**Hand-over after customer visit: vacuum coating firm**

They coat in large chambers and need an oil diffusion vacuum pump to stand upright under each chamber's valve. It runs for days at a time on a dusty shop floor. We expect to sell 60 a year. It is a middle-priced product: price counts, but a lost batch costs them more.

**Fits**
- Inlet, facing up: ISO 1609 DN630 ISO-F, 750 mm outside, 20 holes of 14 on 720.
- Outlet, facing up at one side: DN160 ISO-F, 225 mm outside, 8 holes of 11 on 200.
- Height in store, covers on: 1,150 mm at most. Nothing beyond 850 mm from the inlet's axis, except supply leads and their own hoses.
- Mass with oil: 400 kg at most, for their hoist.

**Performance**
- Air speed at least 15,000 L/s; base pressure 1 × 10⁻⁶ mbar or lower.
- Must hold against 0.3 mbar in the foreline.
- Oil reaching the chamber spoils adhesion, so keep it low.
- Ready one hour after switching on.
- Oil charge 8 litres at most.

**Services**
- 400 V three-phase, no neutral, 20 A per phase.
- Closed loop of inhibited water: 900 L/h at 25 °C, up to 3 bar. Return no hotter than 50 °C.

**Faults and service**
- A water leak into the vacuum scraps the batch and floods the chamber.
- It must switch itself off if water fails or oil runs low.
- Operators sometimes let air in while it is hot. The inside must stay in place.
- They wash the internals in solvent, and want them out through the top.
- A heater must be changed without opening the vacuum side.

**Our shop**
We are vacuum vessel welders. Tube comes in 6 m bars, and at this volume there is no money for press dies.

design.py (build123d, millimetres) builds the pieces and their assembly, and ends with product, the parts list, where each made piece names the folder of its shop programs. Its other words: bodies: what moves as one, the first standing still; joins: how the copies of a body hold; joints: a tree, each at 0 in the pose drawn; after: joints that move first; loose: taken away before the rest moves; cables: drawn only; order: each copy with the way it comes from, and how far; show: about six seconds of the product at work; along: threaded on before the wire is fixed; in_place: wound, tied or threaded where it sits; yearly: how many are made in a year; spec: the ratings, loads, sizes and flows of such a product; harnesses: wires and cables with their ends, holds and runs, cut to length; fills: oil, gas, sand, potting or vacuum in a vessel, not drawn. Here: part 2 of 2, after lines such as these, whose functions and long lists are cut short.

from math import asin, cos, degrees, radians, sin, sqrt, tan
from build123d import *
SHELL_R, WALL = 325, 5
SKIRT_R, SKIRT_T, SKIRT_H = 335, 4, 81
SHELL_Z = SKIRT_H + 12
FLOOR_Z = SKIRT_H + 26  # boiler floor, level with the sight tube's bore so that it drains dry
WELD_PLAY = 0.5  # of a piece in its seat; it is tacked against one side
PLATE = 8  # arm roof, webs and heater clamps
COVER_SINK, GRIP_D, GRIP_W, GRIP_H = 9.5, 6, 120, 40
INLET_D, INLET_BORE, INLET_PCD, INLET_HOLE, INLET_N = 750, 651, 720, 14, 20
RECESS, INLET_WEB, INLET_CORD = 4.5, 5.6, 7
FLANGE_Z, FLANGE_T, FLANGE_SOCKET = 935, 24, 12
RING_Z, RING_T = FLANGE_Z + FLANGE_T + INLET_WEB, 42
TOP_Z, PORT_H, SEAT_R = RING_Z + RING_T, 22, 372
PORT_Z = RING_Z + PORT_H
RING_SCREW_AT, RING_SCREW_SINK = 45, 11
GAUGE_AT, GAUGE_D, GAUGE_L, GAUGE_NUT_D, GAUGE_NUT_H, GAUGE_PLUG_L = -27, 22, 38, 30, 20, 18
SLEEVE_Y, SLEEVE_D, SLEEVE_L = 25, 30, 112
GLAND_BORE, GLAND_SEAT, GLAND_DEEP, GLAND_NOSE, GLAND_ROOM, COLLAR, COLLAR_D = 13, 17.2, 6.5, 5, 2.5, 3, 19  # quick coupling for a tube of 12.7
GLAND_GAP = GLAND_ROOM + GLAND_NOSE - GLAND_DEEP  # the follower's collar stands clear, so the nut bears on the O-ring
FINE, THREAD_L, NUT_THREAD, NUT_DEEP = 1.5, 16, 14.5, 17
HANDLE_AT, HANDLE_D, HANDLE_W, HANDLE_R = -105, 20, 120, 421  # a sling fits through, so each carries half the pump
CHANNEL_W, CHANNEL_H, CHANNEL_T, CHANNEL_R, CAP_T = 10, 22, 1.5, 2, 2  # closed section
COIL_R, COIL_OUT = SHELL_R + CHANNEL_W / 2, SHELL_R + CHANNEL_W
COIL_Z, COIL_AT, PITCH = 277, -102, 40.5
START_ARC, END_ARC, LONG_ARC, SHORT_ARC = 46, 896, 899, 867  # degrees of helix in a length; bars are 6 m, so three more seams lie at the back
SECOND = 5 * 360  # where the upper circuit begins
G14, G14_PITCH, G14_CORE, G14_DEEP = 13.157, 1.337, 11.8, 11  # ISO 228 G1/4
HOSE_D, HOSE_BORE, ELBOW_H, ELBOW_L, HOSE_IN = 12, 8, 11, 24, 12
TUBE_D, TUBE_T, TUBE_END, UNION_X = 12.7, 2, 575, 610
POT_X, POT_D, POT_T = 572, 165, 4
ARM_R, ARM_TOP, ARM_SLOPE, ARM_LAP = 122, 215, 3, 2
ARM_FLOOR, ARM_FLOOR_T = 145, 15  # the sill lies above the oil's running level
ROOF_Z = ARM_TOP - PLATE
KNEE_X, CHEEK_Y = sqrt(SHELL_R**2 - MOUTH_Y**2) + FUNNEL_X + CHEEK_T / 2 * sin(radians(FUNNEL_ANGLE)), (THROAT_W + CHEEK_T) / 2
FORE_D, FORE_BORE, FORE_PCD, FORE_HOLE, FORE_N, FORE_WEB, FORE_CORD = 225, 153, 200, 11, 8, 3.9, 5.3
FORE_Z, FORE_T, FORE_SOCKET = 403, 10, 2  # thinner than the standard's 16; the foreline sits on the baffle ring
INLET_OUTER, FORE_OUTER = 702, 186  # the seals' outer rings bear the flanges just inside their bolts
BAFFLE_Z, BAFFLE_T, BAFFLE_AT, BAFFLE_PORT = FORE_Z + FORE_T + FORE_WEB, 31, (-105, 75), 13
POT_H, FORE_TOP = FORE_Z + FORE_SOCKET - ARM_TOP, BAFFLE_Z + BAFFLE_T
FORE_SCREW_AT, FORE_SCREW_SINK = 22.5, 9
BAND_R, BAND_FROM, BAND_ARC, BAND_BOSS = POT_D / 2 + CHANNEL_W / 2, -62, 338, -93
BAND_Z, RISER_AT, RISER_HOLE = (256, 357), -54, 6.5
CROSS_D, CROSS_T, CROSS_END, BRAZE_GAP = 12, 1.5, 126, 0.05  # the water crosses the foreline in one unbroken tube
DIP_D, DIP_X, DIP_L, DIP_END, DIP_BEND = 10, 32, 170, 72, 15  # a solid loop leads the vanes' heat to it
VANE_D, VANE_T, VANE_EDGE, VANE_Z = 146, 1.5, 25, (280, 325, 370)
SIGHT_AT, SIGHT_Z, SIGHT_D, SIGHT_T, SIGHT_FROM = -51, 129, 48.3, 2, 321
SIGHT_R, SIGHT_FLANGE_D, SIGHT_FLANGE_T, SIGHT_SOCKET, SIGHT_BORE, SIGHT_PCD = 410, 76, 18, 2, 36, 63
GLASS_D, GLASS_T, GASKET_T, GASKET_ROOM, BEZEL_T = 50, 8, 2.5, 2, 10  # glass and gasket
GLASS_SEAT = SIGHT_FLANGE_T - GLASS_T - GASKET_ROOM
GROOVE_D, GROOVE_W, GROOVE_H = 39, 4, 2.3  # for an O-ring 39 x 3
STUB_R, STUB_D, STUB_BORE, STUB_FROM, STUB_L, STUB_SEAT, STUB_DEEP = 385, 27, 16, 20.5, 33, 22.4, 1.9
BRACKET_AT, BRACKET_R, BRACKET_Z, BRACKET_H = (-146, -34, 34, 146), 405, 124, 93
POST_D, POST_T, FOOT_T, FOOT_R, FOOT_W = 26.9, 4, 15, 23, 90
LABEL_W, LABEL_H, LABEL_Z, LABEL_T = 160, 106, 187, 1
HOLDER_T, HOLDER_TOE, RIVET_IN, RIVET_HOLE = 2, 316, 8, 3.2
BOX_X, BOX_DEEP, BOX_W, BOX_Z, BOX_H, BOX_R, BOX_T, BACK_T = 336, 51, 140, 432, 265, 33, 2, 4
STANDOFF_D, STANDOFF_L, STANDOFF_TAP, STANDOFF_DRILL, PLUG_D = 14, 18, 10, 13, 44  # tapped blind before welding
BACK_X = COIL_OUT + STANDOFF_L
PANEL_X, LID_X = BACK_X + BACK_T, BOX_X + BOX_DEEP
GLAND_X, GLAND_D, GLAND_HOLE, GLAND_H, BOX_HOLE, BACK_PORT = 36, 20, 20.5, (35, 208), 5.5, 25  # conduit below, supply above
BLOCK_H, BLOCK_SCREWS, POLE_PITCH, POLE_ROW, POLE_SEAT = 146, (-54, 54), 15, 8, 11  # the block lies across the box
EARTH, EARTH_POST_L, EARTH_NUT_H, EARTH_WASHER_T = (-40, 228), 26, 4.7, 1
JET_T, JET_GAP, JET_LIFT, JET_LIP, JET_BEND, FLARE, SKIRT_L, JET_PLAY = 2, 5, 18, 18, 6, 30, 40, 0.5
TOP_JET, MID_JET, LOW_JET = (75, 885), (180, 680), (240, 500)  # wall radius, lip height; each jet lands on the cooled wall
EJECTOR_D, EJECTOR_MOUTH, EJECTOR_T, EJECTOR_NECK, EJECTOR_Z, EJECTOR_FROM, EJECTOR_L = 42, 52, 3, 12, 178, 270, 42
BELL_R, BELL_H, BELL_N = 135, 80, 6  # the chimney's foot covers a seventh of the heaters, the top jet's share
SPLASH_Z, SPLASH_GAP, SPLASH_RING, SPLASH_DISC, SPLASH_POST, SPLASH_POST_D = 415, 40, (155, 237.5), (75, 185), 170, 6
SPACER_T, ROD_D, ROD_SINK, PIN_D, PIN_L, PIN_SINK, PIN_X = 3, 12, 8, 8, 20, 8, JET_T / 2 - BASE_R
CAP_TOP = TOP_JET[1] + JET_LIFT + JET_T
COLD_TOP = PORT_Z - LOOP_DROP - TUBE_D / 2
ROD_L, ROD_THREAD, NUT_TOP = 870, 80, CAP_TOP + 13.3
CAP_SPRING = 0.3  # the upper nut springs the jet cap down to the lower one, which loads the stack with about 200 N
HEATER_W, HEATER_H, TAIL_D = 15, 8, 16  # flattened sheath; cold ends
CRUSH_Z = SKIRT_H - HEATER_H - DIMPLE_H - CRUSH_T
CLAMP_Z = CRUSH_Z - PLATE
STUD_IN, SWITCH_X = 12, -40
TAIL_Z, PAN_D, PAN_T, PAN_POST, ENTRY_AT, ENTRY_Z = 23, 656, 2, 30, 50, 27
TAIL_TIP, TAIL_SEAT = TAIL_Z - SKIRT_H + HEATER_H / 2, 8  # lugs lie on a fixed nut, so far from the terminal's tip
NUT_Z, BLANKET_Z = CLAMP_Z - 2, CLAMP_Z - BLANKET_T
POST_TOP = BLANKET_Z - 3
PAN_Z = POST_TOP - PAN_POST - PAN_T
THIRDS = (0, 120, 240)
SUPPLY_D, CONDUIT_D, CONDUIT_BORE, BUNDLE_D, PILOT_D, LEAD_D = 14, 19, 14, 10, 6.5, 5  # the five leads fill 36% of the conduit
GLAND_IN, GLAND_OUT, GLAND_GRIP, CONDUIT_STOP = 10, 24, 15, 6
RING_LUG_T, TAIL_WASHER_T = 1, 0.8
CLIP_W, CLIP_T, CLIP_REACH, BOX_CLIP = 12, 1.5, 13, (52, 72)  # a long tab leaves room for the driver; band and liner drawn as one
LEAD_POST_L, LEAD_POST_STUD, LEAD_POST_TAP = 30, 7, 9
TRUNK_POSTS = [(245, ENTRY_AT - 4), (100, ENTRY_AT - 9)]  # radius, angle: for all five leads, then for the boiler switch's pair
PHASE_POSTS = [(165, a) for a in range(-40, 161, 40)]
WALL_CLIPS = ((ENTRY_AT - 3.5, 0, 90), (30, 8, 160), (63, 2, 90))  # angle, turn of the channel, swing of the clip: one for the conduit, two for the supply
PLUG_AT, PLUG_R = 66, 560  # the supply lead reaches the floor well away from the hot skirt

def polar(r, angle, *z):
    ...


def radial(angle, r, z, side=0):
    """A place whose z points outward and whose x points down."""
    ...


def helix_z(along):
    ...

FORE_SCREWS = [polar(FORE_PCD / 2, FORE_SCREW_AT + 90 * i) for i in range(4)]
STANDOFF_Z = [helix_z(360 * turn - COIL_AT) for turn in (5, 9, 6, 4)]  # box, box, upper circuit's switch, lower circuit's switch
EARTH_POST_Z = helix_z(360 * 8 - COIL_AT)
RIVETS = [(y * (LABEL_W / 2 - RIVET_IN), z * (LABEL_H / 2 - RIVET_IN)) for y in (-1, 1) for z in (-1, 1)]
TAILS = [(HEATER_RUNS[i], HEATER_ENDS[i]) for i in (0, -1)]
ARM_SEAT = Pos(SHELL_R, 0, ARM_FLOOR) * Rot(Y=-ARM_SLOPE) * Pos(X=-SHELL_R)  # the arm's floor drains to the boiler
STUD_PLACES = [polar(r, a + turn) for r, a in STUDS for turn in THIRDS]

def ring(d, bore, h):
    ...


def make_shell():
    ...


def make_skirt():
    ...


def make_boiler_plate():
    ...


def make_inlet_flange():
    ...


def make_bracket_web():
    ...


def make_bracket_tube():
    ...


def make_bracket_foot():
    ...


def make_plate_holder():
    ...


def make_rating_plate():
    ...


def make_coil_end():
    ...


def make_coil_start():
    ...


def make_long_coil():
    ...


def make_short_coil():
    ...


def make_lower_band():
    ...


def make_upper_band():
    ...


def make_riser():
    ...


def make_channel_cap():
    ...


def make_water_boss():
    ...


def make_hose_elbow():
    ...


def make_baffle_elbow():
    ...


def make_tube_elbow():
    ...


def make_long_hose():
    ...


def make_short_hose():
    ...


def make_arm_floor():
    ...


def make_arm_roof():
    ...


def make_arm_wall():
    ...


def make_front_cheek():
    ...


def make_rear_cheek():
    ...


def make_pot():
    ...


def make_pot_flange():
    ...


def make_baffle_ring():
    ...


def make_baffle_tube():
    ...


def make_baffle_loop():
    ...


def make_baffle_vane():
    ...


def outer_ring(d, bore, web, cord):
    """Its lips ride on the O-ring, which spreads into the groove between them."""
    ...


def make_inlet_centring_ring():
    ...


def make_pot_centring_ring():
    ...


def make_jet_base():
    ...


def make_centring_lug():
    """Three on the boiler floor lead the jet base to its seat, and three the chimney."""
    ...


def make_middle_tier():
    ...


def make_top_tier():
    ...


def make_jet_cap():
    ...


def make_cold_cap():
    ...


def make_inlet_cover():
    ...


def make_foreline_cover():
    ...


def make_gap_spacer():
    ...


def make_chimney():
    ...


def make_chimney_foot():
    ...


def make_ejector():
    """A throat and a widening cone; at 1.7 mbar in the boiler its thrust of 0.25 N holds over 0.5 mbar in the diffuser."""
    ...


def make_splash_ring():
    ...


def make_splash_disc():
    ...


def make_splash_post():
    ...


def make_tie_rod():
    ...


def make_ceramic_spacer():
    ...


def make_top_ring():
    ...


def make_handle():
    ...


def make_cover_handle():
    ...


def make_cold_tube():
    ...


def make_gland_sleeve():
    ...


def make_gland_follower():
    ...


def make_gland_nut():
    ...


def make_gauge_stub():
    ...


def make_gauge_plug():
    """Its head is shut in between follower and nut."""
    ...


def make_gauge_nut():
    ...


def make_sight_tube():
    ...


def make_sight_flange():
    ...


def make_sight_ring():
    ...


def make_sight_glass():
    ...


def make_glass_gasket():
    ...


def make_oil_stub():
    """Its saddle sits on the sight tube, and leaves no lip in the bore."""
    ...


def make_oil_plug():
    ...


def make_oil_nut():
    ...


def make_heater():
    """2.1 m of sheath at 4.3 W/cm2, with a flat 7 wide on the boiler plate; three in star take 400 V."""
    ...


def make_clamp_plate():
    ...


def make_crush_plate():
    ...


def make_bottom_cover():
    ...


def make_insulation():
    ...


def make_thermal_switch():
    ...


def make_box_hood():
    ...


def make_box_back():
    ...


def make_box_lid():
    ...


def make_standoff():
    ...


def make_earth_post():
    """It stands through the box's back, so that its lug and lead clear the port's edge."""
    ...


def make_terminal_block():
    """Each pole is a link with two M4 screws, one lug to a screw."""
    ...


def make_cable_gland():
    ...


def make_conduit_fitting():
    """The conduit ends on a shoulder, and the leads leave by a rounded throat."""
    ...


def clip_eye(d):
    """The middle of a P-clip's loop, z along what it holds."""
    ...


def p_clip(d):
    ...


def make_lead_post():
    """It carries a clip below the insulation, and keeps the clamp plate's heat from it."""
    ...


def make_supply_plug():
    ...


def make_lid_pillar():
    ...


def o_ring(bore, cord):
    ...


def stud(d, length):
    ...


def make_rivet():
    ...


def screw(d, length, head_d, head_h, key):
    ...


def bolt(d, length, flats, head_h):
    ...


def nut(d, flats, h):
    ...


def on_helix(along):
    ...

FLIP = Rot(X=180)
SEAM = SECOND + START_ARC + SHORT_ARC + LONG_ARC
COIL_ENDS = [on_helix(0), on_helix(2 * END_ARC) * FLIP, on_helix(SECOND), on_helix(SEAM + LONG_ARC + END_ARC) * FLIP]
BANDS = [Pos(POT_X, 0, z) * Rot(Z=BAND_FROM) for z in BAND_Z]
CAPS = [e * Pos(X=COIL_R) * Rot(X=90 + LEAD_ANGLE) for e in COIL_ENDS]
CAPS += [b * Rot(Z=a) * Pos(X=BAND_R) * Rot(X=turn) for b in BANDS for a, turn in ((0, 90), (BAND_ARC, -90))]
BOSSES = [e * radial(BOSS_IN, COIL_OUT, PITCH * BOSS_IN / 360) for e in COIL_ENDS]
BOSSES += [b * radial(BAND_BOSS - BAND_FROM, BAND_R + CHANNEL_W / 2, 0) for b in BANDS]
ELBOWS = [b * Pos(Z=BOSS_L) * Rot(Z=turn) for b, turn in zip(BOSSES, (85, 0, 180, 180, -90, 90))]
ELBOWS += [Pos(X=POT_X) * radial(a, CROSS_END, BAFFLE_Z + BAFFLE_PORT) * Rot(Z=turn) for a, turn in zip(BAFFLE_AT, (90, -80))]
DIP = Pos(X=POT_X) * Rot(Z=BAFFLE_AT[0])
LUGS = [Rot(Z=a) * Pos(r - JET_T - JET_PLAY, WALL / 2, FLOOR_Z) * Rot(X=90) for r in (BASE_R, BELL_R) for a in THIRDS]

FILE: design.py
SIGHT = radial(SIGHT_AT, SIGHT_R, SIGHT_Z)
STUBS = [Rot(Z=SIGHT_AT) * Pos(STUB_R, 0, SIGHT_Z) * Rot(X=turn) * Pos(Z=STUB_FROM + STUB_L) for turn in (0, 180)]
GLANDS = [radial(0, SEAT_R + SLEEVE_L, PORT_Z, y) for y in (-SLEEVE_Y, SLEEVE_Y)]
GAUGE = radial(GAUGE_AT, SEAT_R + GAUGE_L, PORT_Z)
GAUGE_MOUTH = GAUGE * Pos(Z=GLAND_GAP + 2 * COLLAR - NUT_DEEP + GAUGE_NUT_H)
LABEL = radial(SIGHT_AT, COIL_OUT + HOLDER_T, LABEL_Z + LABEL_H / 2) * Rot(Z=90)
ENTRIES = [radial(90, BOX_W / 2, BOX_Z + h, -BOX_X - GLAND_X) for h in GLAND_H] + [radial(ENTRY_AT, SKIRT_R, ENTRY_Z)]
PLUG = radial(PLUG_AT, PLUG_R, PLUG_D / 2)
BLOCK = radial(0, PANEL_X, BOX_Z + BLOCK_H) * Rot(Z=90)
EARTH_STUD, BODY_EARTH = radial(0, PANEL_X, BOX_Z + EARTH[1], EARTH[0]), radial(0, COIL_OUT + EARTH_POST_L, EARTH_POST_Z)
EARTH_SEATS = [EARTH_STUD * Pos(Z=EARTH_NUT_H + i * (RING_LUG_T + EARTH_WASHER_T + EARTH_NUT_H)) for i in range(2)]  # each lug has a nut of its own
WATER_SWITCHES, BOILER_SWITCH = [radial(0, BACK_X, z) * Rot(Z=90) for z in STANDOFF_Z[2:]], Pos(SWITCH_X, 0, SKIRT_H - STANDOFF_L) * FLIP
STAR_SEATS, PHASE_SEATS = [[Pos(polar(r, a + turn, TAIL_Z + TAIL_SEAT)) * FLIP for turn in THIRDS] for r, a in TAILS]
TAIL_WASHERS = [seat * Pos(Z=lugs * RING_LUG_T) for seat, lugs in zip(PHASE_SEATS + STAR_SEATS, (1, 1, 1, 1, 1, 2))]
WALL_SEATS = [radial(a, BACK_X, helix_z(360 * turn + a - COIL_AT)) * Rot(Z=swing) for a, turn, swing in WALL_CLIPS]
POST_SEATS = [Pos(polar(r, a, CLAMP_Z - LEAD_POST_L)) * Rot(Z=ENTRY_AT + 90) * FLIP for r, a in TRUNK_POSTS]
POST_SEATS += [Rot(Z=a) * Pos(r, 0, CLAMP_Z - LEAD_POST_L) * FLIP for r, a in PHASE_POSTS]
BUNDLE_SEATS = [radial(0, PANEL_X, BOX_Z + BOX_CLIP[1], BOX_CLIP[0]) * Rot(Z=-90), POST_SEATS[0]]

if __name__ == "__main__":
    def copies(piece, places):
        return [place * piece for place in places]

    def around(angles, place):
        return [Rot(Z=a) * place for a in angles]

    def lifted(places, z):
        return [place * Pos(Z=z) for place in places]

    studs = [Pos(x, y) for x, y in STUD_PLACES]
    assembly = Compound(children=[
        Pos(Z=SHELL_Z) * make_shell(),  # Shell-1
        Pos() * make_skirt(),  # Skirt-1
        Pos(Z=SKIRT_H) * make_boiler_plate(),  # Boiler plate-1
        Pos(Z=FLANGE_Z) * make_inlet_flange(),  # Inlet flange-1
        *copies(make_bracket_web(), around(BRACKET_AT, Pos(SHELL_R, PLATE / 2, BRACKET_Z) * Rot(X=90))),  # Bracket web
        *copies(make_bracket_tube(), around(BRACKET_AT, Pos(BRACKET_R, 0, BRACKET_Z))),  # Bracket tube
        *copies(make_bracket_foot(), around(BRACKET_AT, Pos(Z=BRACKET_Z - FOOT_T))),  # Bracket foot
        Rot(Z=SIGHT_AT) * Pos(Z=LABEL_Z) * make_plate_holder(),  # Plate holder-1
        LABEL * make_rating_plate(),  # Rating plate-1
        *copies(make_rivet(), [LABEL * Pos(x, y, LABEL_T) for x, y in RIVETS]),  # Rivet
        *copies(make_coil_end(), [COIL_ENDS[i] for i in (0, 1, 3)]),  # Coil end
        COIL_ENDS[2] * make_coil_start(),  # Coil start-1
        on_helix(SECOND + START_ARC) * make_short_coil(),  # Short coil-1
        *copies(make_long_coil(), [on_helix(SEAM - LONG_ARC), on_helix(SEAM)]),  # Long coil
        BANDS[0] * make_lower_band(),  # Lower band-1
        BANDS[1] * make_upper_band(),  # Upper band-1
        Pos(POT_X, 0, BAND_Z[0] + CHANNEL_H / 2) * Rot(Z=RISER_AT) * Pos(X=BAND_R) * make_riser(),  # Riser-1
        *copies(make_channel_cap(), CAPS),  # Channel cap
        *copies(make_water_boss(), BOSSES),  # Water boss
        *copies(make_hose_elbow(), ELBOWS[:6]),  # Hose elbow
        *copies(make_baffle_elbow(), ELBOWS[6:]),  # Baffle elbow
        Pos() * make_long_hose(),  # Long hose-1
        Pos() * make_short_hose(),  # Short hose-1
        ARM_SEAT * Pos(Z=-ARM_FLOOR_T) * make_arm_floor(),  # Arm floor-1
        Pos(KNEE_X, -CHEEK_Y, ROOF_Z) * make_front_cheek(),  # Front cheek-1
        Pos(KNEE_X, CHEEK_Y, ROOF_Z) * make_rear_cheek(),  # Rear cheek-1
        Pos(Z=ROOF_Z) * make_arm_wall(),  # Arm wall-1
        Pos(Z=ROOF_Z) * make_arm_roof(),  # Arm roof-1
        Pos(POT_X, 0, ARM_TOP) * make_pot(),  # Pot-1
        Pos(POT_X, 0, FORE_Z) * make_pot_flange(),  # Pot flange-1
        Pos(POT_X, 0, FORE_Z + FORE_T) * make_pot_centring_ring(),  # Pot centring ring-1
        Pos(POT_X, 0, BAFFLE_Z - FORE_WEB / 2) * o_ring(FORE_BORE + 5, FORE_CORD),  # Pot seal-1
        Pos(POT_X, 0, FORE_Z + FORE_T) * outer_ring(FORE_OUTER, FORE_BORE, FORE_WEB, FORE_CORD),  # Pot outer ring-1
        Pos(POT_X, 0, BAFFLE_Z) * make_baffle_ring(),  # Baffle ring-1
        DIP * radial(0, -CROSS_END, BAFFLE_Z + BAFFLE_PORT) * make_baffle_tube(),  # Baffle tube-1
        DIP * Pos(Z=BAFFLE_Z + BAFFLE_PORT - (CROSS_D + DIP_D) / 2) * make_baffle_loop(),  # Baffle loop-1
        *copies(make_baffle_vane(), [DIP * Pos(Z=z) * Rot(Z=180 * i) for i, z in enumerate(VANE_Z)]),  # Baffle vane
        *copies(screw(6, 35, 10, 6, 5), [Pos(POT_X + x, y, FORE_TOP - FORE_SCREW_SINK) for x, y in FORE_SCREWS]),  # Baffle screw
        Pos(POT_X, 0, FORE_TOP) * make_foreline_cover(),  # Foreline cover-1
        Pos(Z=FLOOR_Z - ROD_SINK) * make_tie_rod(),  # Tie rod-1
        Pos(PIN_X, 0, FLOOR_Z - PIN_SINK) * ring(PIN_D, 0, PIN_L),  # Aiming pin-1
        *copies(make_centring_lug(), LUGS),  # Centring lug
        Pos(Z=FLOOR_Z + BELL_H) * make_chimney_foot(),  # Chimney foot-1
        Pos(Z=FLOOR_Z + BELL_H) * make_chimney(),  # Chimney-1
        Pos(Z=LOW_JET[1]) * make_jet_base(),  # Jet base-1
        Pos(Z=MID_JET[1]) * make_middle_tier(),  # Middle tier-1
        Pos(Z=TOP_JET[1]) * make_top_tier(),  # Top tier-1
        Pos(Z=CAP_TOP - JET_T) * make_jet_cap(),  # Jet cap-1
        *copies(make_gap_spacer(), [p for r, z in (LOW_JET, MID_JET, TOP_JET) for p in around(THIRDS, Pos(r, SPACER_T / 2, z) * Rot(X=90))]),  # Gap spacer
        radial(0, EJECTOR_FROM, EJECTOR_Z - WELD_PLAY / 2) * make_ejector(),  # Ejector-1
        Pos(WELD_PLAY, 0, SPLASH_Z - JET_T) * make_splash_ring(),  # Splash ring-1
        *copies(make_splash_post(), around(THIRDS, Pos(SPLASH_POST, 0, SPLASH_Z))),  # Splash post
        Pos(Z=SPLASH_Z + SPLASH_GAP) * make_splash_disc(),  # Splash disc-1
        *copies(ring(24, 13, 2.5), [Pos(Z=CAP_TOP), Pos(Z=COLD_TOP)]),  # Rod washer
        *copies(nut(ROD_D, 18, 10.8), [Pos(Z=z) for z in (CAP_TOP - JET_T - CAP_SPRING - 10.8, CAP_TOP + 2.5, COLD_TOP + 2.5)]),  # Rod nut
        Pos(Z=NUT_TOP) * make_ceramic_spacer(),  # Ceramic spacer-1
        Pos(Z=COLD_TOP - JET_T) * make_cold_cap(),  # Cold cap-1
        Pos(Z=PORT_Z) * make_cold_tube(),  # Cold tube-1
        Pos(Z=FLANGE_Z + FLANGE_T) * make_inlet_centring_ring(),  # Inlet centring ring-1
        Pos(Z=RING_Z - INLET_WEB / 2) * o_ring(INLET_BORE + 5, INLET_CORD),  # Inlet seal-1
        Pos(Z=FLANGE_Z + FLANGE_T) * outer_ring(INLET_OUTER, INLET_BORE, INLET_WEB, INLET_CORD),  # Inlet outer ring-1
        Pos(Z=RING_Z) * make_top_ring(),  # Top ring-1
        *copies(screw(10, 55, 16, 10, 8), around(range(RING_SCREW_AT, 360, 90), Pos(INLET_PCD / 2, 0, TOP_Z - RING_SCREW_SINK))),  # Ring screw
        *copies(make_handle(), around((HANDLE_AT, HANDLE_AT + 180), Pos(Z=PORT_Z))),  # Handle
        Pos(Z=TOP_Z) * FLIP * make_inlet_cover(),  # Inlet cover-1
        Pos(Z=TOP_Z - COVER_SINK) * make_cover_handle(),  # Cover handle-1
        *copies(make_gland_sleeve(), lifted(GLANDS, -SLEEVE_L)),  # Gland sleeve
        *copies(o_ring(12, 2.5), lifted([*GLANDS, GAUGE], GLAND_ROOM / 2 - GLAND_DEEP)),  # Gland seal
        *copies(make_gland_follower(), lifted([*GLANDS, GAUGE], GLAND_GAP)),  # Gland follower
        *copies(make_gland_nut(), lifted(GLANDS, GLAND_GAP + COLLAR - NUT_DEEP)),  # Gland nut
        *copies(make_tube_elbow(), lifted(GLANDS, TUBE_END - SEAT_R - SLEEVE_L)),  # Tube elbow
        GAUGE * Pos(Z=-GAUGE_L) * make_gauge_stub(),  # Gauge stub-1
        GAUGE * Pos(Z=GLAND_GAP + COLLAR) * make_gauge_plug(),  # Gauge plug-1
        GAUGE_MOUTH * Pos(Z=-GAUGE_NUT_H) * make_gauge_nut(),  # Gauge nut-1
        SIGHT * Pos(Z=SIGHT_FROM - SIGHT_R) * make_sight_tube(),  # Sight tube-1
        SIGHT * make_sight_flange(),  # Sight flange-1
        SIGHT * Pos(Z=GLASS_SEAT - GROOVE_H / 2) * o_ring(GROOVE_D, 3),  # Glass seal-1
        SIGHT * Pos(Z=GLASS_SEAT) * make_sight_glass(),  # Sight glass-1
        SIGHT * Pos(Z=GLASS_SEAT + GLASS_T) * make_glass_gasket(),  # Glass gasket-1
        SIGHT * Pos(Z=SIGHT_FLANGE_T) * make_sight_ring(),  # Sight ring-1
        *copies(screw(6, 20, 10, 6, 5), [SIGHT * Pos(polar(SIGHT_PCD / 2, 60 * i, SIGHT_FLANGE_T + BEZEL_T)) for i in range(6)]),  # Sight screw
        *copies(make_oil_stub(), lifted(STUBS, -STUB_L)),  # Oil stub
        *copies(o_ring(STUB_BORE, 2.5), lifted(STUBS, -STUB_DEEP / 2)),  # Plug seal
        *copies(make_oil_plug(), STUBS),  # Oil plug
        *copies(make_oil_nut(), lifted(STUBS, COLLAR - NUT_DEEP)),  # Oil nut
        *copies(stud(10, 45), lifted(studs[3:], SKIRT_H + STUD_IN)),  # Heater stud
        *copies(stud(10, 65), lifted(studs[:3], SKIRT_H + STUD_IN)),  # Long stud
        *copies(make_heater(), around(THIRDS, Pos(Z=SKIRT_H - HEATER_H / 2))),  # Heater
        *copies(make_crush_plate(), around(THIRDS, Pos(Z=CRUSH_Z))),  # Crush plate
        *copies(make_clamp_plate(), around(THIRDS, Pos(Z=CLAMP_Z))),  # Clamp plate
        *copies(ring(20, 10.5, 2), lifted(studs, NUT_Z)),  # Stud washer
        *copies(nut(10, 16, 8.4), lifted(studs, NUT_Z - 8.4) + lifted(studs[:3], BLANKET_Z)),  # Stud nut
        *copies(ring(34, 11, 3), lifted(studs[:3], POST_TOP)),  # Wide washer
        *copies(nut(10, 17, PAN_POST), lifted(studs[:3], POST_TOP - PAN_POST)),  # Long nut
        Pos(Z=BLANKET_Z) * make_insulation(),  # Insulation-1
        Pos(Z=PAN_Z) * make_bottom_cover(),  # Bottom cover-1
        *copies(bolt(10, 16, 16, 6.4), [p * FLIP for p in lifted(studs[:3], PAN_Z)]),  # Cover bolt
        BOILER_SWITCH * make_thermal_switch(),  # Boiler switch-1
        *copies(make_thermal_switch(), WATER_SWITCHES),  # Water switch
        *copies(make_standoff(), [radial(0, COIL_OUT, z) for z in STANDOFF_Z] + lifted([BOILER_SWITCH, *WALL_SEATS], -STANDOFF_L)),  # Standoff
        BODY_EARTH * Pos(Z=-EARTH_POST_L) * make_earth_post(),  # Earth post-1
        Pos(BACK_X, 0, BOX_Z) * make_box_back(),  # Box back-1
        Pos(BOX_X, 0, BOX_Z) * make_box_hood(),  # Box hood-1
        Plane.YZ.location * Pos(0, BOX_Z, LID_X) * make_box_lid(),  # Box lid-1
        *copies(make_lid_pillar(), [radial(0, PANEL_X, z) for z in STANDOFF_Z[:2]]),  # Lid pillar
        *copies(screw(5, 10, 9.5, 2.75, 3), [radial(0, LID_X + BOX_T, z) for z in STANDOFF_Z[:2]]),  # Lid screw
        BLOCK * make_terminal_block(),  # Terminal block-1
        *copies(screw(4, 12, 7, 4, 3), [BLOCK * Pos(x, 0, 8) for x in BLOCK_SCREWS]),  # Block screw
        EARTH_STUD * Pos(Z=-BACK_T) * FLIP * bolt(5, 25, 8, 3.5),  # Earth stud-1
        *copies(nut(5, 8, EARTH_NUT_H), [EARTH_STUD, *lifted(EARTH_SEATS, RING_LUG_T + EARTH_WASHER_T)]),  # Earth nut
        *copies(ring(10, 5.3, EARTH_WASHER_T), lifted([BODY_EARTH, *EARTH_SEATS], RING_LUG_T)),  # Earth washer
        BODY_EARTH * Pos(Z=RING_LUG_T + EARTH_WASHER_T) * bolt(5, 8, 8, 3.5),  # Earth screw-1
        *copies(ring(9, 4.3, TAIL_WASHER_T), TAIL_WASHERS),  # Terminal washer
        *copies(nut(4, 7, 3.2), lifted(TAIL_WASHERS, TAIL_WASHER_T)),  # Terminal nut
        *copies(make_lead_post(), lifted(POST_SEATS, -LEAD_POST_L)),  # Lead post
        *copies(p_clip(LEAD_D), POST_SEATS[2:]),  # Lead clip
        POST_SEATS[1] * p_clip(PILOT_D),  # Pilot clip-1
        *copies(p_clip(BUNDLE_D), BUNDLE_SEATS),  # Bundle clip
        WALL_SEATS[0] * p_clip(CONDUIT_D),  # Conduit clip-1
        *copies(p_clip(SUPPLY_D), WALL_SEATS[1:]),  # Supply clip
        *copies(screw(5, 8, 9.5, 2.75, 3), lifted([*POST_SEATS, BUNDLE_SEATS[0], *WALL_SEATS], CLIP_T)),  # Clip screw
        ENTRIES[1] * make_cable_gland(),  # Cable gland-1
        *copies(make_conduit_fitting(), ENTRIES[::2]),  # Conduit fitting
        *copies(nut(GLAND_D, 24, 3), [e * Pos(Z=-3 - t) for e, t in zip(ENTRIES, (BOX_T, BOX_T, SKIRT_T + 0.3))]),  # Lock nut
        PLUG * make_supply_plug(),  # Supply plug-1
    ])


# ---- Product

def made(finish, material, *names, **more):
    return {n: {"folder": n.lower().replace(" ", "_"), "material": material, "finish": finish, **more} for n in names}


def thread(male, d, pitch, z0, z1, xy=(0, 0)):
    return {"male": male, "d": d, "pitch": pitch, "from": [*xy, z0], "to": [*xy, z1]}


def bought(name, finish, material, *threads, **more):
    return {"bought": name, "finish": finish, "material": material, "threads": [thread(*t) for t in threads], **more}


def stub_and_nut(stub_name, d, length, nut_name, *nut_look):
    return (made(PAINT, STEEL, stub_name, threads=[thread(True, d, FINE, length, length - THREAD_L)])
            | made(*nut_look, nut_name, threads=[thread(False, d, FINE, 0, NUT_THREAD)]))


def each(name, *span):
    return [f"{name}-{i + 1}" for i in range(*span)]


def joined(kind, base, *others):
    return [[other, base, kind] for other in others]


def out(place):
    return place.z_axis.direction


def put(names, way=(0, 0, 1), travel=80):
    return {"put": [names] if isinstance(names, str) else names, "from": way, "travel": travel}


def group(name, first, *steps):
    return {"group": name, "steps": [{"put": [first]}, *steps]}


def channel_ends(caps, bosses):
    return [put(f"Channel cap-{i + 1}", out(CAPS[i]), 20) for i in caps] + [put(f"Water boss-{i + 1}", out(BOSSES[i])) for i in bosses]


def spot(place, x, y, z):
    return (place * Pos(x, y, z)).position


def lug(on, size, seat, swing):
    """A crimped ring lug on a seat whose z is the stud's axis; its lead leaves at swing from the seat's x."""
    return {"on": on, "by": f"ring M{size}", "at": seat.position, "out": (seat * Rot(Z=swing)).x_axis.direction, "row": out(seat)}


def pole(number, row):
    """Poles count from the glands' side; row 1 is the supply's, above, and row -1 the pump's."""
    return lug("Terminal block-1", 4, BLOCK * Pos((3.5 - number) * POLE_PITCH, row * POLE_ROW, POLE_SEAT), 90 * row)


def water_tab(switch, tab, side):
    return {"on": f"Water switch-{switch}", "by": "flag 6.3", "at": spot(WATER_SWITCHES[switch - 1], 0, 5 * tab, 19), "out": (0, side, 0)}


def boiler_tab(tab):
    return {"on": "Boiler switch-1", "by": "spade 6.3", "at": spot(BOILER_SWITCH, 0, 5 * tab, 18), "out": DOWN}


def held(by, place):
    return {"by": by, "at": place.position, "along": out(place)}


def sleeved(*via):
    return {"via": via, "cover": "white braid"}


UP, DOWN, EAST = (0, 0, 1), (0, 0, -1), (1, 0, 0)
PAINT, STEEL, SHEET, STAINLESS, BLUE = "#a8a9ab paint", "mild steel S235", "steel DC01", "stainless steel 304", "#12309a plastic"
PHASES = (("L1", "brown"), ("L2", "black"), ("L3", "grey"))
PHASE_A, PILOT_A = 15.2, 0.5  # 3500 W at 230 V; the contactor's coil
HOT_LEAD, HOT_PILOT, BOX_PILOT = "4 mm2 mica glass 600 V", "1 mm2 mica glass 600 V red", "1 mm2 silicone red"
THREADED = {"fitted_in_place": True}  # the lug is crimped on once its lead has passed the gland or conduit
COILS = ["Coil end-1", "Coil end-2", "Coil start-1", "Short coil-1", "Long coil-1", "Long coil-2", "Coil end-3"]
DIFFUSER = ["Front cheek-1", "Rear cheek-1"]
PORTED = [*COILS[:3], "Coil end-3", "Lower band-1", "Upper band-1"]

product = {
    "name": "Oil diffusion vacuum pump DN630",
    "yearly": 60,
    "pieces": {  # paint is outside only: whatever sees vacuum, seals, earths or takes a heater is bare; one finish a piece
        **made(PAINT, STEEL, "Shell", "Inlet flange", "Top ring", "Pot", "Pot flange", "Baffle ring", "Sight tube", "Arm wall", inside="steel"),
        **made(PAINT, STEEL, "Skirt", "Bracket web", "Bracket tube", "Bracket foot", "Plate holder", "Coil end", "Coil start", "Long coil",
               "Short coil", "Lower band", "Upper band", "Riser", "Channel cap", "Water boss", "Arm floor", "Arm roof", "Handle",
               "Standoff", "Earth post", "Box back"),
        **made(PAINT, STEEL, "Boiler plate", threads=[thread(False, 10, 1.5, 0, STUD_IN + 2.5, xy) for xy in STUD_PLACES]),
        **stub_and_nut("Gland sleeve", SLEEVE_D, SLEEVE_L, "Gland nut", PAINT, STEEL),
        **stub_and_nut("Gauge stub", GAUGE_D, GAUGE_L, "Gauge nut", "stainless steel", STAINLESS),
        **stub_and_nut("Oil stub", STUB_D, STUB_L, "Oil nut", "stainless steel", STAINLESS),
        **made(PAINT, SHEET, "Box hood", "Box lid", "Bottom cover"),
        **made("nickel", SHEET, "Jet base", "Middle tier", "Top tier", "Jet cap", "Gap spacer", "Chimney", "Chimney foot", "Splash ring", "Splash disc"),
        **made("nickel", STEEL, "Ejector", "Splash post"),
        **made("steel", STEEL, "Tie rod"),  # grows as the stack does
        **made("steel", STEEL, "Centring lug", "Front cheek", "Rear cheek"),
        **made("blackened steel", STEEL, "Clamp plate"),
        **made("stainless steel", STAINLESS, "Sight flange", "Sight ring", "Oil plug", "Gauge plug", "Crush plate", "Rating plate"),
        **made("copper", "copper", "Baffle tube", "Baffle loop", "Baffle vane"),
        **made("nickel", "copper", "Cold cap", "Cold tube"),
        **made("brass", "brass C360", "Gland follower"),
        **made("white", "ceramic fibre board", "Insulation"),
        **made(PAINT, "aluminium 3003-H14", "Inlet cover", "Foreline cover"),
        **made(PAINT, "aluminium 5052-H32", "Cover handle"),
        **{n: {"bought": size} for n, size in {
            "Rivet": "RIVET 3x3",  # blind rivets, drawn solid
            "Baffle screw": "ISO4762 M6x35", "Ring screw": "ISO4762 M10x55",
            "Block screw": "ISO4762 M4x12", "Lid screw": "ISO7380 M5x10", "Earth stud": "ISO4017 M5x25", "Earth nut": "ISO4032 M5",
            "Earth screw": "ISO4017 M5x8"}.items()},
        **{n: {"bought": size, "finish": "stainless steel", "material": STAINLESS} for n, size in {
            "Aiming pin": "ISO2338 8x20", "Rod washer": "ISO7089 M12", "Rod nut": "ISO4032 M12", "Heater stud": "ROD M10x45", "Long stud": "ROD M10x65",
            "Stud washer": "ISO7089 M10", "Stud nut": "ISO4032 M10", "Cover bolt": "ISO4017 M10x16", "Sight screw": "ISO4762 M6x20",
            "Terminal washer": "ISO7089 M4", "Terminal nut": "ISO4032 M4", "Clip screw": "ISO7380 M5x8"}.items()},
        **{n: {"bought": f"ORING {size}", "finish": "black rubber", "material": "rubber FKM"} for n, size in {
            "Inlet seal": "656x7", "Pot seal": "158x5.3", "Gland seal": "12x2.5", "Glass seal": "39x3", "Plug seal": "16x2.5"}.items()},
        "Inlet centring ring": bought("ISO630 centring ring", "aluminium", "aluminium 6061-T6"),
        "Pot centring ring": bought("ISO160 centring ring", "aluminium", "aluminium 6061-T6"),
        "Inlet outer ring": bought("ISO630 outer ring", "aluminium", "aluminium 6061-T6"),
        "Pot outer ring": bought("ISO160 outer ring", "aluminium", "aluminium 6061-T6"),
        "Baffle elbow": bought("compression elbow, tube 12 to hose 12", "nickel", "brass CW617N"),
        "Hose elbow": bought("swivel compression elbow G1/4 to hose 12, with sealing ring", "nickel", "brass CW617N", (True, G14, G14_PITCH, 0, -8)),
        "Tube elbow": bought("compression elbow, tube 12.7 to hose 12, nylon ferrules", "nickel", "brass CW617N"),
        "Long hose": bought("polyurethane hose 12 x 8, 720 long", BLUE, "TPU", flexible=True, tube=HOSE_D),
        "Short hose": bought("polyurethane hose 12 x 8, 420 long", BLUE, "TPU", flexible=True, tube=HOSE_D),
        "Sight glass": bought("sight glass disc 50 x 8", "clear", "borosilicate glass 3.3"),
        "Glass gasket": bought("flat gasket 50 x 40 x 2.5", "black rubber", "rubber FKM"),
        "Ceramic spacer": bought("steatite spacer 24 x 12.5 x 28", "white plastic", "steatite"),
        "Heater": bought("flattened tubular heater 230 V 3500 W with cold ends and M4 terminals", "stainless steel", STAINLESS,
                         *[(True, 4, 0.7, TAIL_TIP, TAIL_TIP + TAIL_SEAT, polar(*tail)) for tail in TAILS], grams=1100),
        "Boiler switch": bought("thermal cut-out 288 C 250 V 10 A, self-resetting, M5 stud, 6.3 tabs", "white plastic", "steatite", (True, 5, 0.8, 0, -7)),
        "Water switch": bought("thermostat 60 C 250 V 10 A, hand reset, M5 stud, 6.3 tabs", "black plastic", "bakelite", (True, 5, 0.8, 0, -7)),
        "Terminal block": bought("terminal block 6 poles 600 V 45 A, M4 screws", "black plastic", "bakelite"),
        "Supply plug": bought("round mains plug M40, 400 V, three phases, earth and two pilot pins", "dark grey plastic", "PA6"),
        "Cable gland": bought("cable gland M20 x 1.5 with strain relief, for cable 11 to 15", "nickel", "brass CW617N", (True, GLAND_D, FINE, 0, -GLAND_IN)),
        "Conduit fitting": bought("swivel gland M20 x 1.5 for flexible stainless conduit 14 x 19, all metal", "nickel", "brass CW617N",
                                  (True, GLAND_D, FINE, 0, -GLAND_IN)),
        **{n: bought(f"P-clip {d} x {CLIP_W}, {liner}", "stainless steel", STAINLESS) for n, d, liner in (
            ("Lead clip", LEAD_D, "glass cloth liner"), ("Pilot clip", PILOT_D, "glass cloth liner"), ("Bundle clip", BUNDLE_D, "glass cloth liner"),
            ("Conduit clip", CONDUIT_D, "silicone liner"), ("Supply clip", SUPPLY_D, "silicone liner"))},
        "Lead post": bought("hexagon steatite standoff 14 x 30, M5 male and female", "white plastic", "steatite",
                            (True, 5, 0.8, 0, -LEAD_POST_STUD), (False, 5, 0.8, LEAD_POST_L - LEAD_POST_TAP, LEAD_POST_L)),
        "Earth washer": bought("serrated lock washer M5, DIN 6798", "zinc steel", "spring steel"),
        "Lock nut": bought("gland lock nut M20 x 1.5", "nickel", "brass CW617N", (False, GLAND_D, FINE, 0, 3)),
        "Wide washer": bought("wide washer 11 x 34 x 3, ISO 7094", "stainless steel", STAINLESS),
        "Long nut": bought("coupling nut M10 x 30", "stainless steel", STAINLESS, (False, 10, 1.5, 0, PAN_POST)),
        "Lid pillar": bought("hexagon pillar M5 x 30, male and female", "nickel", "brass C360", (True, 5, 0.8, 0, -10), (False, 5, 0.8, 18, 30)),
    },
    "bodies": {"body": ["Shell-1"], "inlet cover": ["Inlet cover-1", "Cover handle-1"]},
    "joints": [{"name": "uncover", "type": "slide", "on": "body", "moves": "inlet cover", "at": (0, 0, TOP_Z), "axis": UP, "range": [0, 400], "loose": True}],

    "joins": [  # TIG welds, unbroken at vacuum, water and both edges of the channels, stitched on the skirt; no beads drawn
        *joined("weld", "Boiler plate-1", "Skirt-1", "Shell-1", "Tie rod-1", "Standoff-5", *each("Centring lug", 6)),
        *joined("weld", "Boiler plate-1", "Aiming pin-1"),  # one tack on its inner side, clear of the base's rim
        *joined("weld", "Shell-1", "Inlet flange-1", *COILS, "Arm floor-1", "Arm wall-1", "Arm roof-1", "Sight tube-1", "Plate holder-1",
                *each("Bracket web", 4), *each("Bracket foot", 4), *DIFFUSER),
        *[[f"Bracket {a}-{i}", f"Bracket {b}-{i}", "weld"] for i in range(1, 5) for a, b in (("web", "foot"), ("tube", "foot"), ("tube", "web"))],
        *[[COILS[i], COILS[i + 1], "weld"] for i in (0, 2, 3, 4, 5)],
        *[[a, b, "weld"] for a, b in zip(each("Water boss", 6), PORTED)],
        *[[a, PORTED[i], "weld"] for a, i in zip(each("Channel cap", 8), (0, 1, 2, 3, 4, 4, 5, 5))],
        *joined("weld", "Coil end-2", "Standoff-4"),
        *joined("weld", "Short coil-1", "Standoff-1", "Standoff-3"),
        *joined("weld", "Long coil-1", "Standoff-2", "Standoff-7", "Earth post-1"),
        *joined("weld", "Coil end-1", "Plate holder-1", "Standoff-6", "Standoff-8"),
        *joined("weld", "Arm wall-1", "Arm floor-1", "Arm roof-1"),
        *joined("weld", "Pot-1", "Arm roof-1", "Pot flange-1", "Lower band-1", "Upper band-1"),
        *joined("weld", "Riser-1", "Lower band-1", "Upper band-1"),
        *joined("weld", "Arm floor-1", *DIFFUSER),
        *joined("weld", "Sight tube-1", "Sight flange-1", *each("Oil stub", 2)),
        *joined("weld", "Top ring-1", "Gauge stub-1", *each("Gland sleeve", 2), *each("Handle", 2)),
        *joined("weld", "Jet base-1", "Ejector-1", "Splash ring-1", *each("Gap spacer", 3)),
        *joined("weld", "Chimney foot-1", "Chimney-1"),
        *joined("weld", "Middle tier-1", *each("Gap spacer", 3, 6)),
        *joined("weld", "Top tier-1", *each("Gap spacer", 6, 9)),
        *joined("weld", "Splash ring-1", *each("Splash post", 3)),
        *joined("weld", "Splash disc-1", *each("Splash post", 3)),
        *joined("weld", "Box back-1", "Box hood-1"),
        *joined("weld", "Inlet cover-1", "Cover handle-1"),
        *joined("solder", "Cold cap-1", "Cold tube-1"),  # silver brazed by torch, as is the baffle
        *joined("solder", "Baffle tube-1", "Baffle ring-1", "Baffle loop-1"),
        *joined("solder", "Baffle loop-1", *each("Baffle vane", 3)),
        *joined("crimp", "Cold tube-1", *each("Tube elbow", 2)),  # a nut closes each ferrule and frees it again
        *joined("crimp", "Baffle tube-1", *each("Baffle elbow", 2)),
        *joined("rests", "Boiler plate-1", "Chimney foot-1"),
        *joined("rests", "Baffle ring-1", "Foreline cover-1"),
        *joined("crimp", "Long hose-1", "Hose elbow-1", "Hose elbow-5"),  # likewise, on both hoses
        *joined("crimp", "Short hose-1", "Hose elbow-6", "Baffle elbow-2"),
    ],
    # Poles 1 to 3 feed the heaters in star; 4 stays empty; the pilot loop runs from 5 through the boiler switch and both water switches to 6.
    # The user's cabinet has the contactor, which stays off after any switch has opened, 20 A fuses for the phases and 2 A for the pilot loop.
    "harnesses": [
        # Nickel-plated copper in mica and glass braid, for 450 C; under the boiler, lugs are bare nickel and sleeves are glass braid.
        {"name": "Heater leads", "after": "Water switch-1",
         "ends": {**{f"pole{n}": pole(n, -1) | THREADED for n in (1, 2, 3, 5)},
                  "water": water_tab(1, -1, 1), "boiler_in": boiler_tab(1), "boiler_out": boiler_tab(-1),
                  **{f"heater{i + 1}": lug(f"Heater-{i + 1}", 4, PHASE_SEATS[i], swing) for i, swing in enumerate((-125, 80, -45))}},
         "holds": {"box": held("Bundle clip-1", BUNDLE_SEATS[0] * clip_eye(BUNDLE_D)), "top": held("Conduit fitting-1", ENTRIES[0] * Pos(Z=GLAND_GRIP)),
                   "wall": held("Conduit clip-1", WALL_SEATS[0] * clip_eye(CONDUIT_D)), "foot": held("Conduit fitting-2", ENTRIES[2] * Pos(Z=GLAND_GRIP)),
                   "fan": held("Bundle clip-2", BUNDLE_SEATS[1] * clip_eye(BUNDLE_D)), "pilot": held("Pilot clip-1", POST_SEATS[1] * clip_eye(PILOT_D)),
                   **{f"clip{i}": held(f"Lead clip-{i}", seat * clip_eye(LEAD_D)) for i, seat in enumerate(POST_SEATS[2:], 1)}},
         "runs": [["pole1", 58, "box"], ["pole2", 59, "box"], ["pole3", 66, "box"], ["pole5", 95, (376, 0, 547), "box"], ["water", 48, "box"], ["box", 72, "top"],
                  {"via": ["top", 340, polar(364, 36, 430), "wall", 325, polar(420, ENTRY_AT, 100), "foot"], "cover": f"grey conduit {CONDUIT_BORE}"},
                  ["foot", 106, "fan"], sleeved("fan", 82, "clip3", 130, "clip2", 130, "clip1", 92, "heater1"), sleeved("fan", 95, "heater2"),
                  sleeved("fan", 135, "clip4", 130, "clip5", 130, "clip6", 128, "heater3"),
                  sleeved("fan", 148, polar(172, ENTRY_AT + 3, ENTRY_Z), "pilot"),
                  *[{"via": ["pilot", length, (-15, y, 23), tab], "dressed": True} for length, y, tab in ((148, -3, "boiler_in"), (140, 7, "boiler_out"))]],
         "wires": [*[[net, f"pole{n}.1", f"heater{n}.1", f"{HOT_LEAD} {colour}", PHASE_A] for n, (net, colour) in enumerate(PHASES, 1)],
                   ["PILOT_IN", "pole5.1", "boiler_in.1", HOT_PILOT, PILOT_A], ["BOILER_OK", "boiler_out.1", "water.1", HOT_PILOT, PILOT_A]]},
        *[{"name": f"Star link {i + 1}", "after": "Water switch-1",
           "ends": {"heater": lug(f"Heater-{i + 1}", 4, STAR_SEATS[i], a), "star": lug("Heater-3", 4, STAR_SEATS[2] * Pos(Z=i * RING_LUG_T), b)},
           "runs": [sleeved("heater", 162, "star")], "wires": [["STAR", "heater.1", "star.1", f"{HOT_LEAD} black", PHASE_A]]}
          for i, (a, b) in enumerate(((175, 30), (150, -65)))],
        {"name": "Switch link", "after": "Water switch-1", "ends": {"upper": water_tab(1, 1, -1), "lower": water_tab(2, 1, -1)},
         "runs": [["upper", 115, "lower"]], "wires": [["UPPER_OK", "upper.1", "lower.1", BOX_PILOT, PILOT_A]]},
        {"name": "Switch return", "after": "Water switch-1", "ends": {"lower": water_tab(2, -1, -1), "pole6": pole(6, -1)},
         "runs": [["lower", 140, "pole6"]], "wires": [["PILOT_OUT", "lower.1", "pole6.1", BOX_PILOT, PILOT_A]]},
        {"name": "Earth bond", "after": "Earth nut-2",
         "ends": {"stud": lug("Earth stud-1", 5, EARTH_SEATS[1], 0), "body": lug("Earth post-1", 5, BODY_EARTH, -90)},
         "runs": [["stud", 57, (363, -32, 620), "body"]], "wires": [["PE", "stud.1", "body.1", "4 mm2 600 V green-yellow"]]},
        # The earth core lies lowest on its stud and has the most slack, so that it is the last to part.
        {"name": "Supply lead", "after": "Supply plug-1",
         "ends": {"plug": {"on": "Supply plug-1", "drawn": "Supply plug-1", "by": "M40 6", "at": PLUG.position, "out": -out(PLUG)},
                  "strip": {"on": "Cable gland-1", "by": "strip", "at": spot(ENTRIES[1], 0, 0, -GLAND_IN - 5), "along": -out(ENTRIES[1])},
                  **{f"pole{n}": pole(n, 1) | THREADED for n in (1, 2, 3, 5, 6)}, "earth": lug("Earth stud-1", 5, EARTH_SEATS[0], 130) | THREADED},
         "holds": {"gland": held("Cable gland-1", ENTRIES[1] * Pos(Z=GLAND_GRIP)),
                   **{f"clip{i}": held(f"Supply clip-{i}", WALL_SEATS[i] * clip_eye(SUPPLY_D)) for i in (1, 2)}},
         "runs": [["plug", 465, "clip2", 368, polar(362, 57, 530), "clip1", 127, "gland", 30, "strip"],
                  *[["strip", length, f"pole{n}"] for n, length in ((1, 54), (2, 62), (3, 73), (5, 100), (6, 118))], ["strip", 116, (372, 5, 682), "earth"]],
         "cables": [{"kind": "4x4+2x1 silicone cable 600 V", "d": SUPPLY_D, "from": "plug", "to": "strip", "cores": [
             *[[net, pin, net, colour, PHASE_A] for pin, (net, colour) in zip("UVW", PHASES)], ["PE", "PE", "PE", "green-yellow", 0],
             ["PILOT_IN", "+", "PILOT_IN", "red 1 mm2", PILOT_A], ["PILOT_OUT", "-", "PILOT_OUT", "white 1 mm2", PILOT_A]]}],
         "wires": [*[[net, f"strip.{net}", f"pole{n}.1", f"4 mm2 600 V {colour}", PHASE_A] for n, (net, colour) in enumerate(PHASES, 1)],
                   ["PE", "strip.PE", "earth.1", "4 mm2 600 V green-yellow"],
                   ["PILOT_IN", "strip.PILOT_IN", "pole5.1", "1 mm2 600 V red", PILOT_A], ["PILOT_OUT", "strip.PILOT_OUT", "pole6.1", "1 mm2 600 V white", PILOT_A]]},
    ],
    "order": [
        {"put": ["Skirt-1"]}, put("Boiler plate-1"), put("Standoff-5", DOWN), put("Tie rod-1"), put("Aiming pin-1"),
        put(each("Centring lug", 6)), put("Shell-1", UP, 900),
        # Each water circuit is welded all round and tested before a wall hides its back.
        # It is unwound a little, as a spring is, to pass over the shell, then drawn tight and tacked from one end.
        *[group(name, lengths[0], *[put(n) for n in lengths[1:]], *channel_ends(ends, ends))
          for name, lengths, ends in (("lower circuit", COILS[:2], (0, 1)), ("upper circuit", COILS[2:], (2, 3)))],
        put("@lower circuit", UP, 720), put("@upper circuit", UP, 720), put([*each("Standoff", 4), "Earth post-1"], EAST),
        *[put(n, out(seat)) for n, seat in zip(each("Standoff", 5, 8), WALL_SEATS)], put("Inlet flange-1"),
        group("pot circuit", "Lower band-1", put("Riser-1"), put("Upper band-1"), *channel_ends(range(4, 8), (4, 5))),
        group("arm", "Arm floor-1", put(DIFFUSER), put("Arm wall-1"), put("Arm roof-1"), put("Pot-1"),
              put("@pot circuit", UP, 200), put("Pot flange-1")),
        put("@arm", EAST),
        *[step for i, a in enumerate(BRACKET_AT, 1) for step in (
            group(f"bracket {i}", f"Bracket foot-{i}", put(f"Bracket web-{i}"), put(f"Bracket tube-{i}", UP, 100)), put(f"@bracket {i}", polar(1, a, 0)))],
        group("sight", "Sight tube-1", put("Oil stub-1"), put("Oil stub-2", DOWN), put("Sight flange-1", out(SIGHT))),
        *[put(n, out(SIGHT)) for n in ("@sight", "Plate holder-1", "Rating plate-1", each("Rivet", 4))],
        *[put(n, DOWN, 110) for n in (each("Heater stud", 9), each("Long stud", 3), each("Heater", 3), each("Crush plate", 3), each("Clamp plate", 3),
                                      each("Stud washer", 12), each("Stud nut", 12), each("Stud nut", 12, 15), "Boiler switch-1",
                                      each("Lead post", 8), "Insulation-1", each("Wide washer", 3), each("Long nut", 3))],
        # The body is wired upside down on blocks, before the jets go in. Each clip is closed round its leads, then screwed down.
        put("Conduit fitting-2", out(ENTRIES[2])), put("Lock nut-3", -out(ENTRIES[2]), 15),
        group("box", "Box back-1", put("Box hood-1", EAST), put("Earth stud-1", (-1, 0, 0)), put("Earth nut-1", EAST),
              put(["Conduit fitting-1", "Cable gland-1"], (0, 1, 0)), put(each("Lock nut", 2), (0, -1, 0), 15),
              put("Terminal block-1", EAST), put(each("Block screw", 2), EAST)),
        *[put(n, EAST, 55) for n in ("@box", each("Lid pillar", 2), each("Water switch", 2), "Bundle clip-1", "Clip screw-9")],
        *[put(n, out(WALL_SEATS[0])) for n in ("Conduit clip-1", "Clip screw-10")],
        put(each("Terminal washer", 6), DOWN), put(each("Terminal nut", 6), DOWN),
        *[put(n, DOWN) for pair in zip(["Bundle clip-2", "Pilot clip-1", *each("Lead clip", 6)], each("Clip screw", 8)) for n in pair],
        *[put(n, DOWN) for n in ("Bottom cover-1", each("Cover bolt", 3))],
        group("splash baffle", "Splash ring-1", put(each("Splash post", 3)), put("Splash disc-1")),
        group("base", "Jet base-1", put("@splash baffle", DOWN, 280), put("Ejector-1", EAST), put(each("Gap spacer", 3))),
        group("middle", "Middle tier-1", put(each("Gap spacer", 3, 6))),
        group("top", "Top tier-1", put(each("Gap spacer", 6, 9))),
        group("chimney", "Chimney foot-1", put("Chimney-1")),
        *[put(n, UP, 900) for n in ("@chimney", "@base", "@middle", "@top")],
        put("Rod nut-1"), put("Jet cap-1", UP, 150),
        *[put(n) for n in ("Rod washer-1", "Rod nut-2", "Ceramic spacer-1", "Inlet centring ring-1", "Inlet seal-1", "Inlet outer ring-1")],
        group("cold cap", "Cold cap-1", put("Cold tube-1")),
        group("top ring", "Top ring-1", put(each("Gland sleeve", 2), EAST), put("Gauge stub-1", out(GAUGE)),
              put("Handle-1", polar(1, HANDLE_AT, 0)), put("Handle-2", polar(-1, HANDLE_AT, 0)),
              {"put": ["@cold cap"], "path": [[-260, 0, 0], [0, 0, -60]]},
              *[put(each(n, 2), EAST, 120) for n in ("Gland seal", "Gland follower", "Gland nut", "Tube elbow")],
              *[put(n, out(GAUGE)) for n in ("Gland seal-3", "Gland follower-3", "Gauge plug-1", "Gauge nut-1")]),
        put("@top ring", UP, 200), put(each("Ring screw", 4)), put("Rod washer-2"), put("Rod nut-3"),
        group("baffle", "Baffle ring-1", put("Baffle tube-1", out(ELBOWS[6]), 260), put("Baffle loop-1", DOWN),
              *[put(f"Baffle vane-{i + 1}", polar(1, BAFFLE_AT[0] - 90 + 180 * i, 0)) for i in range(3)]),
        put("Pot centring ring-1"), put("Pot seal-1"), put("Pot outer ring-1"), put("@baffle", UP, 200), put(each("Baffle screw", 4)),
        *[put(n, out(SIGHT)) for n in ("Glass seal-1", "Sight glass-1", "Glass gasket-1", "Sight ring-1", each("Sight screw", 6))],
        *[put(f"{n}-{i + 1}", out(s), 35) for i, s in enumerate(STUBS) for n in ("Plug seal", "Oil plug", "Oil nut")],
        *[put(n, out(e)) for n, e in zip(each("Hose elbow", 6) + each("Baffle elbow", 2), ELBOWS)],
        {"put": ["Long hose-1", "Short hose-1"], "in_place": "threaded"},  # bent by hand and pushed into the elbows
        put("Supply plug-1"), *[put(n, out(WALL_SEATS[i])) for i in (1, 2) for n in (f"Supply clip-{i}", f"Clip screw-{10 + i}")],
        *[put(n, EAST, 55) for n in ("Earth washer-2", "Earth nut-2", ["Earth washer-1", "Earth washer-3"], ["Earth screw-1", "Earth nut-3"],
                                     "Box lid-1", each("Lid screw", 2))],
        group("cover", "Inlet cover-1", put("Cover handle-1")), put("@cover"), put("Foreline cover-1"),
    ],
    "show": [{"move": {"uncover": 400}, "seconds": 3}, {"move": {"uncover": 0}, "seconds": 3}],
    "fills": [{"in": "Shell-1", "of": "silicone oil", "litres": 6.5}],  # 2 under the sight glass's middle when cold, 14 over it when running
    "spec": {
        "mates": [["Top ring-1", "ISO-F630 flange", [0, 0, TOP_Z], UP], ["Baffle ring-1", "ISO-F160 flange", [POT_X, 0, FORE_TOP], UP],
                  ["Gauge nut-1", "quick coupling 12.7", GAUGE_MOUTH.position, out(GAUGE)]],
        "vacuum": ["Shell-1", "Boiler plate-1", "Arm roof-1", "Arm floor-1", "Arm wall-1", "Pot-1", "Pot flange-1", "Baffle ring-1",
                   "Inlet flange-1", "Top ring-1", "Sight tube-1"], "mbar": 5e-7, "meets": ["silicone oil"],
        "volts": 400, "watts": 10500, "hot": {n: 450 for n in each("Heater", 3)}, "grams": 335000,  # with top ring, covers and oil
        # Two branches of inhibited water, each with a thermostat near its outlet:
        # the cold cap, then by the user's hose the upper circuit; the foreline, then the lower circuit.
        "flows": [{"of": "water", "bar": 4, "bore": HOSE_BORE, "in": a.position, "out": b.position} for a, b in (
            [ELBOWS[i] * Pos(ELBOW_L - 2, 0, ELBOW_H) for i in (3, 2)], [ELBOWS[i] * Pos(ELBOW_L - 2, 0, ELBOW_H) for i in (6, 1)],
            [Pos(UNION_X, y, PORT_Z - 38) for y in (-SLEEVE_Y, SLEEVE_Y)])]
        + [{"of": "air", "bar": 0, "bore": 35, "in": [-220, 0, FLANGE_Z], "out": [POT_X, 0, BAFFLE_Z]}],
    },
}
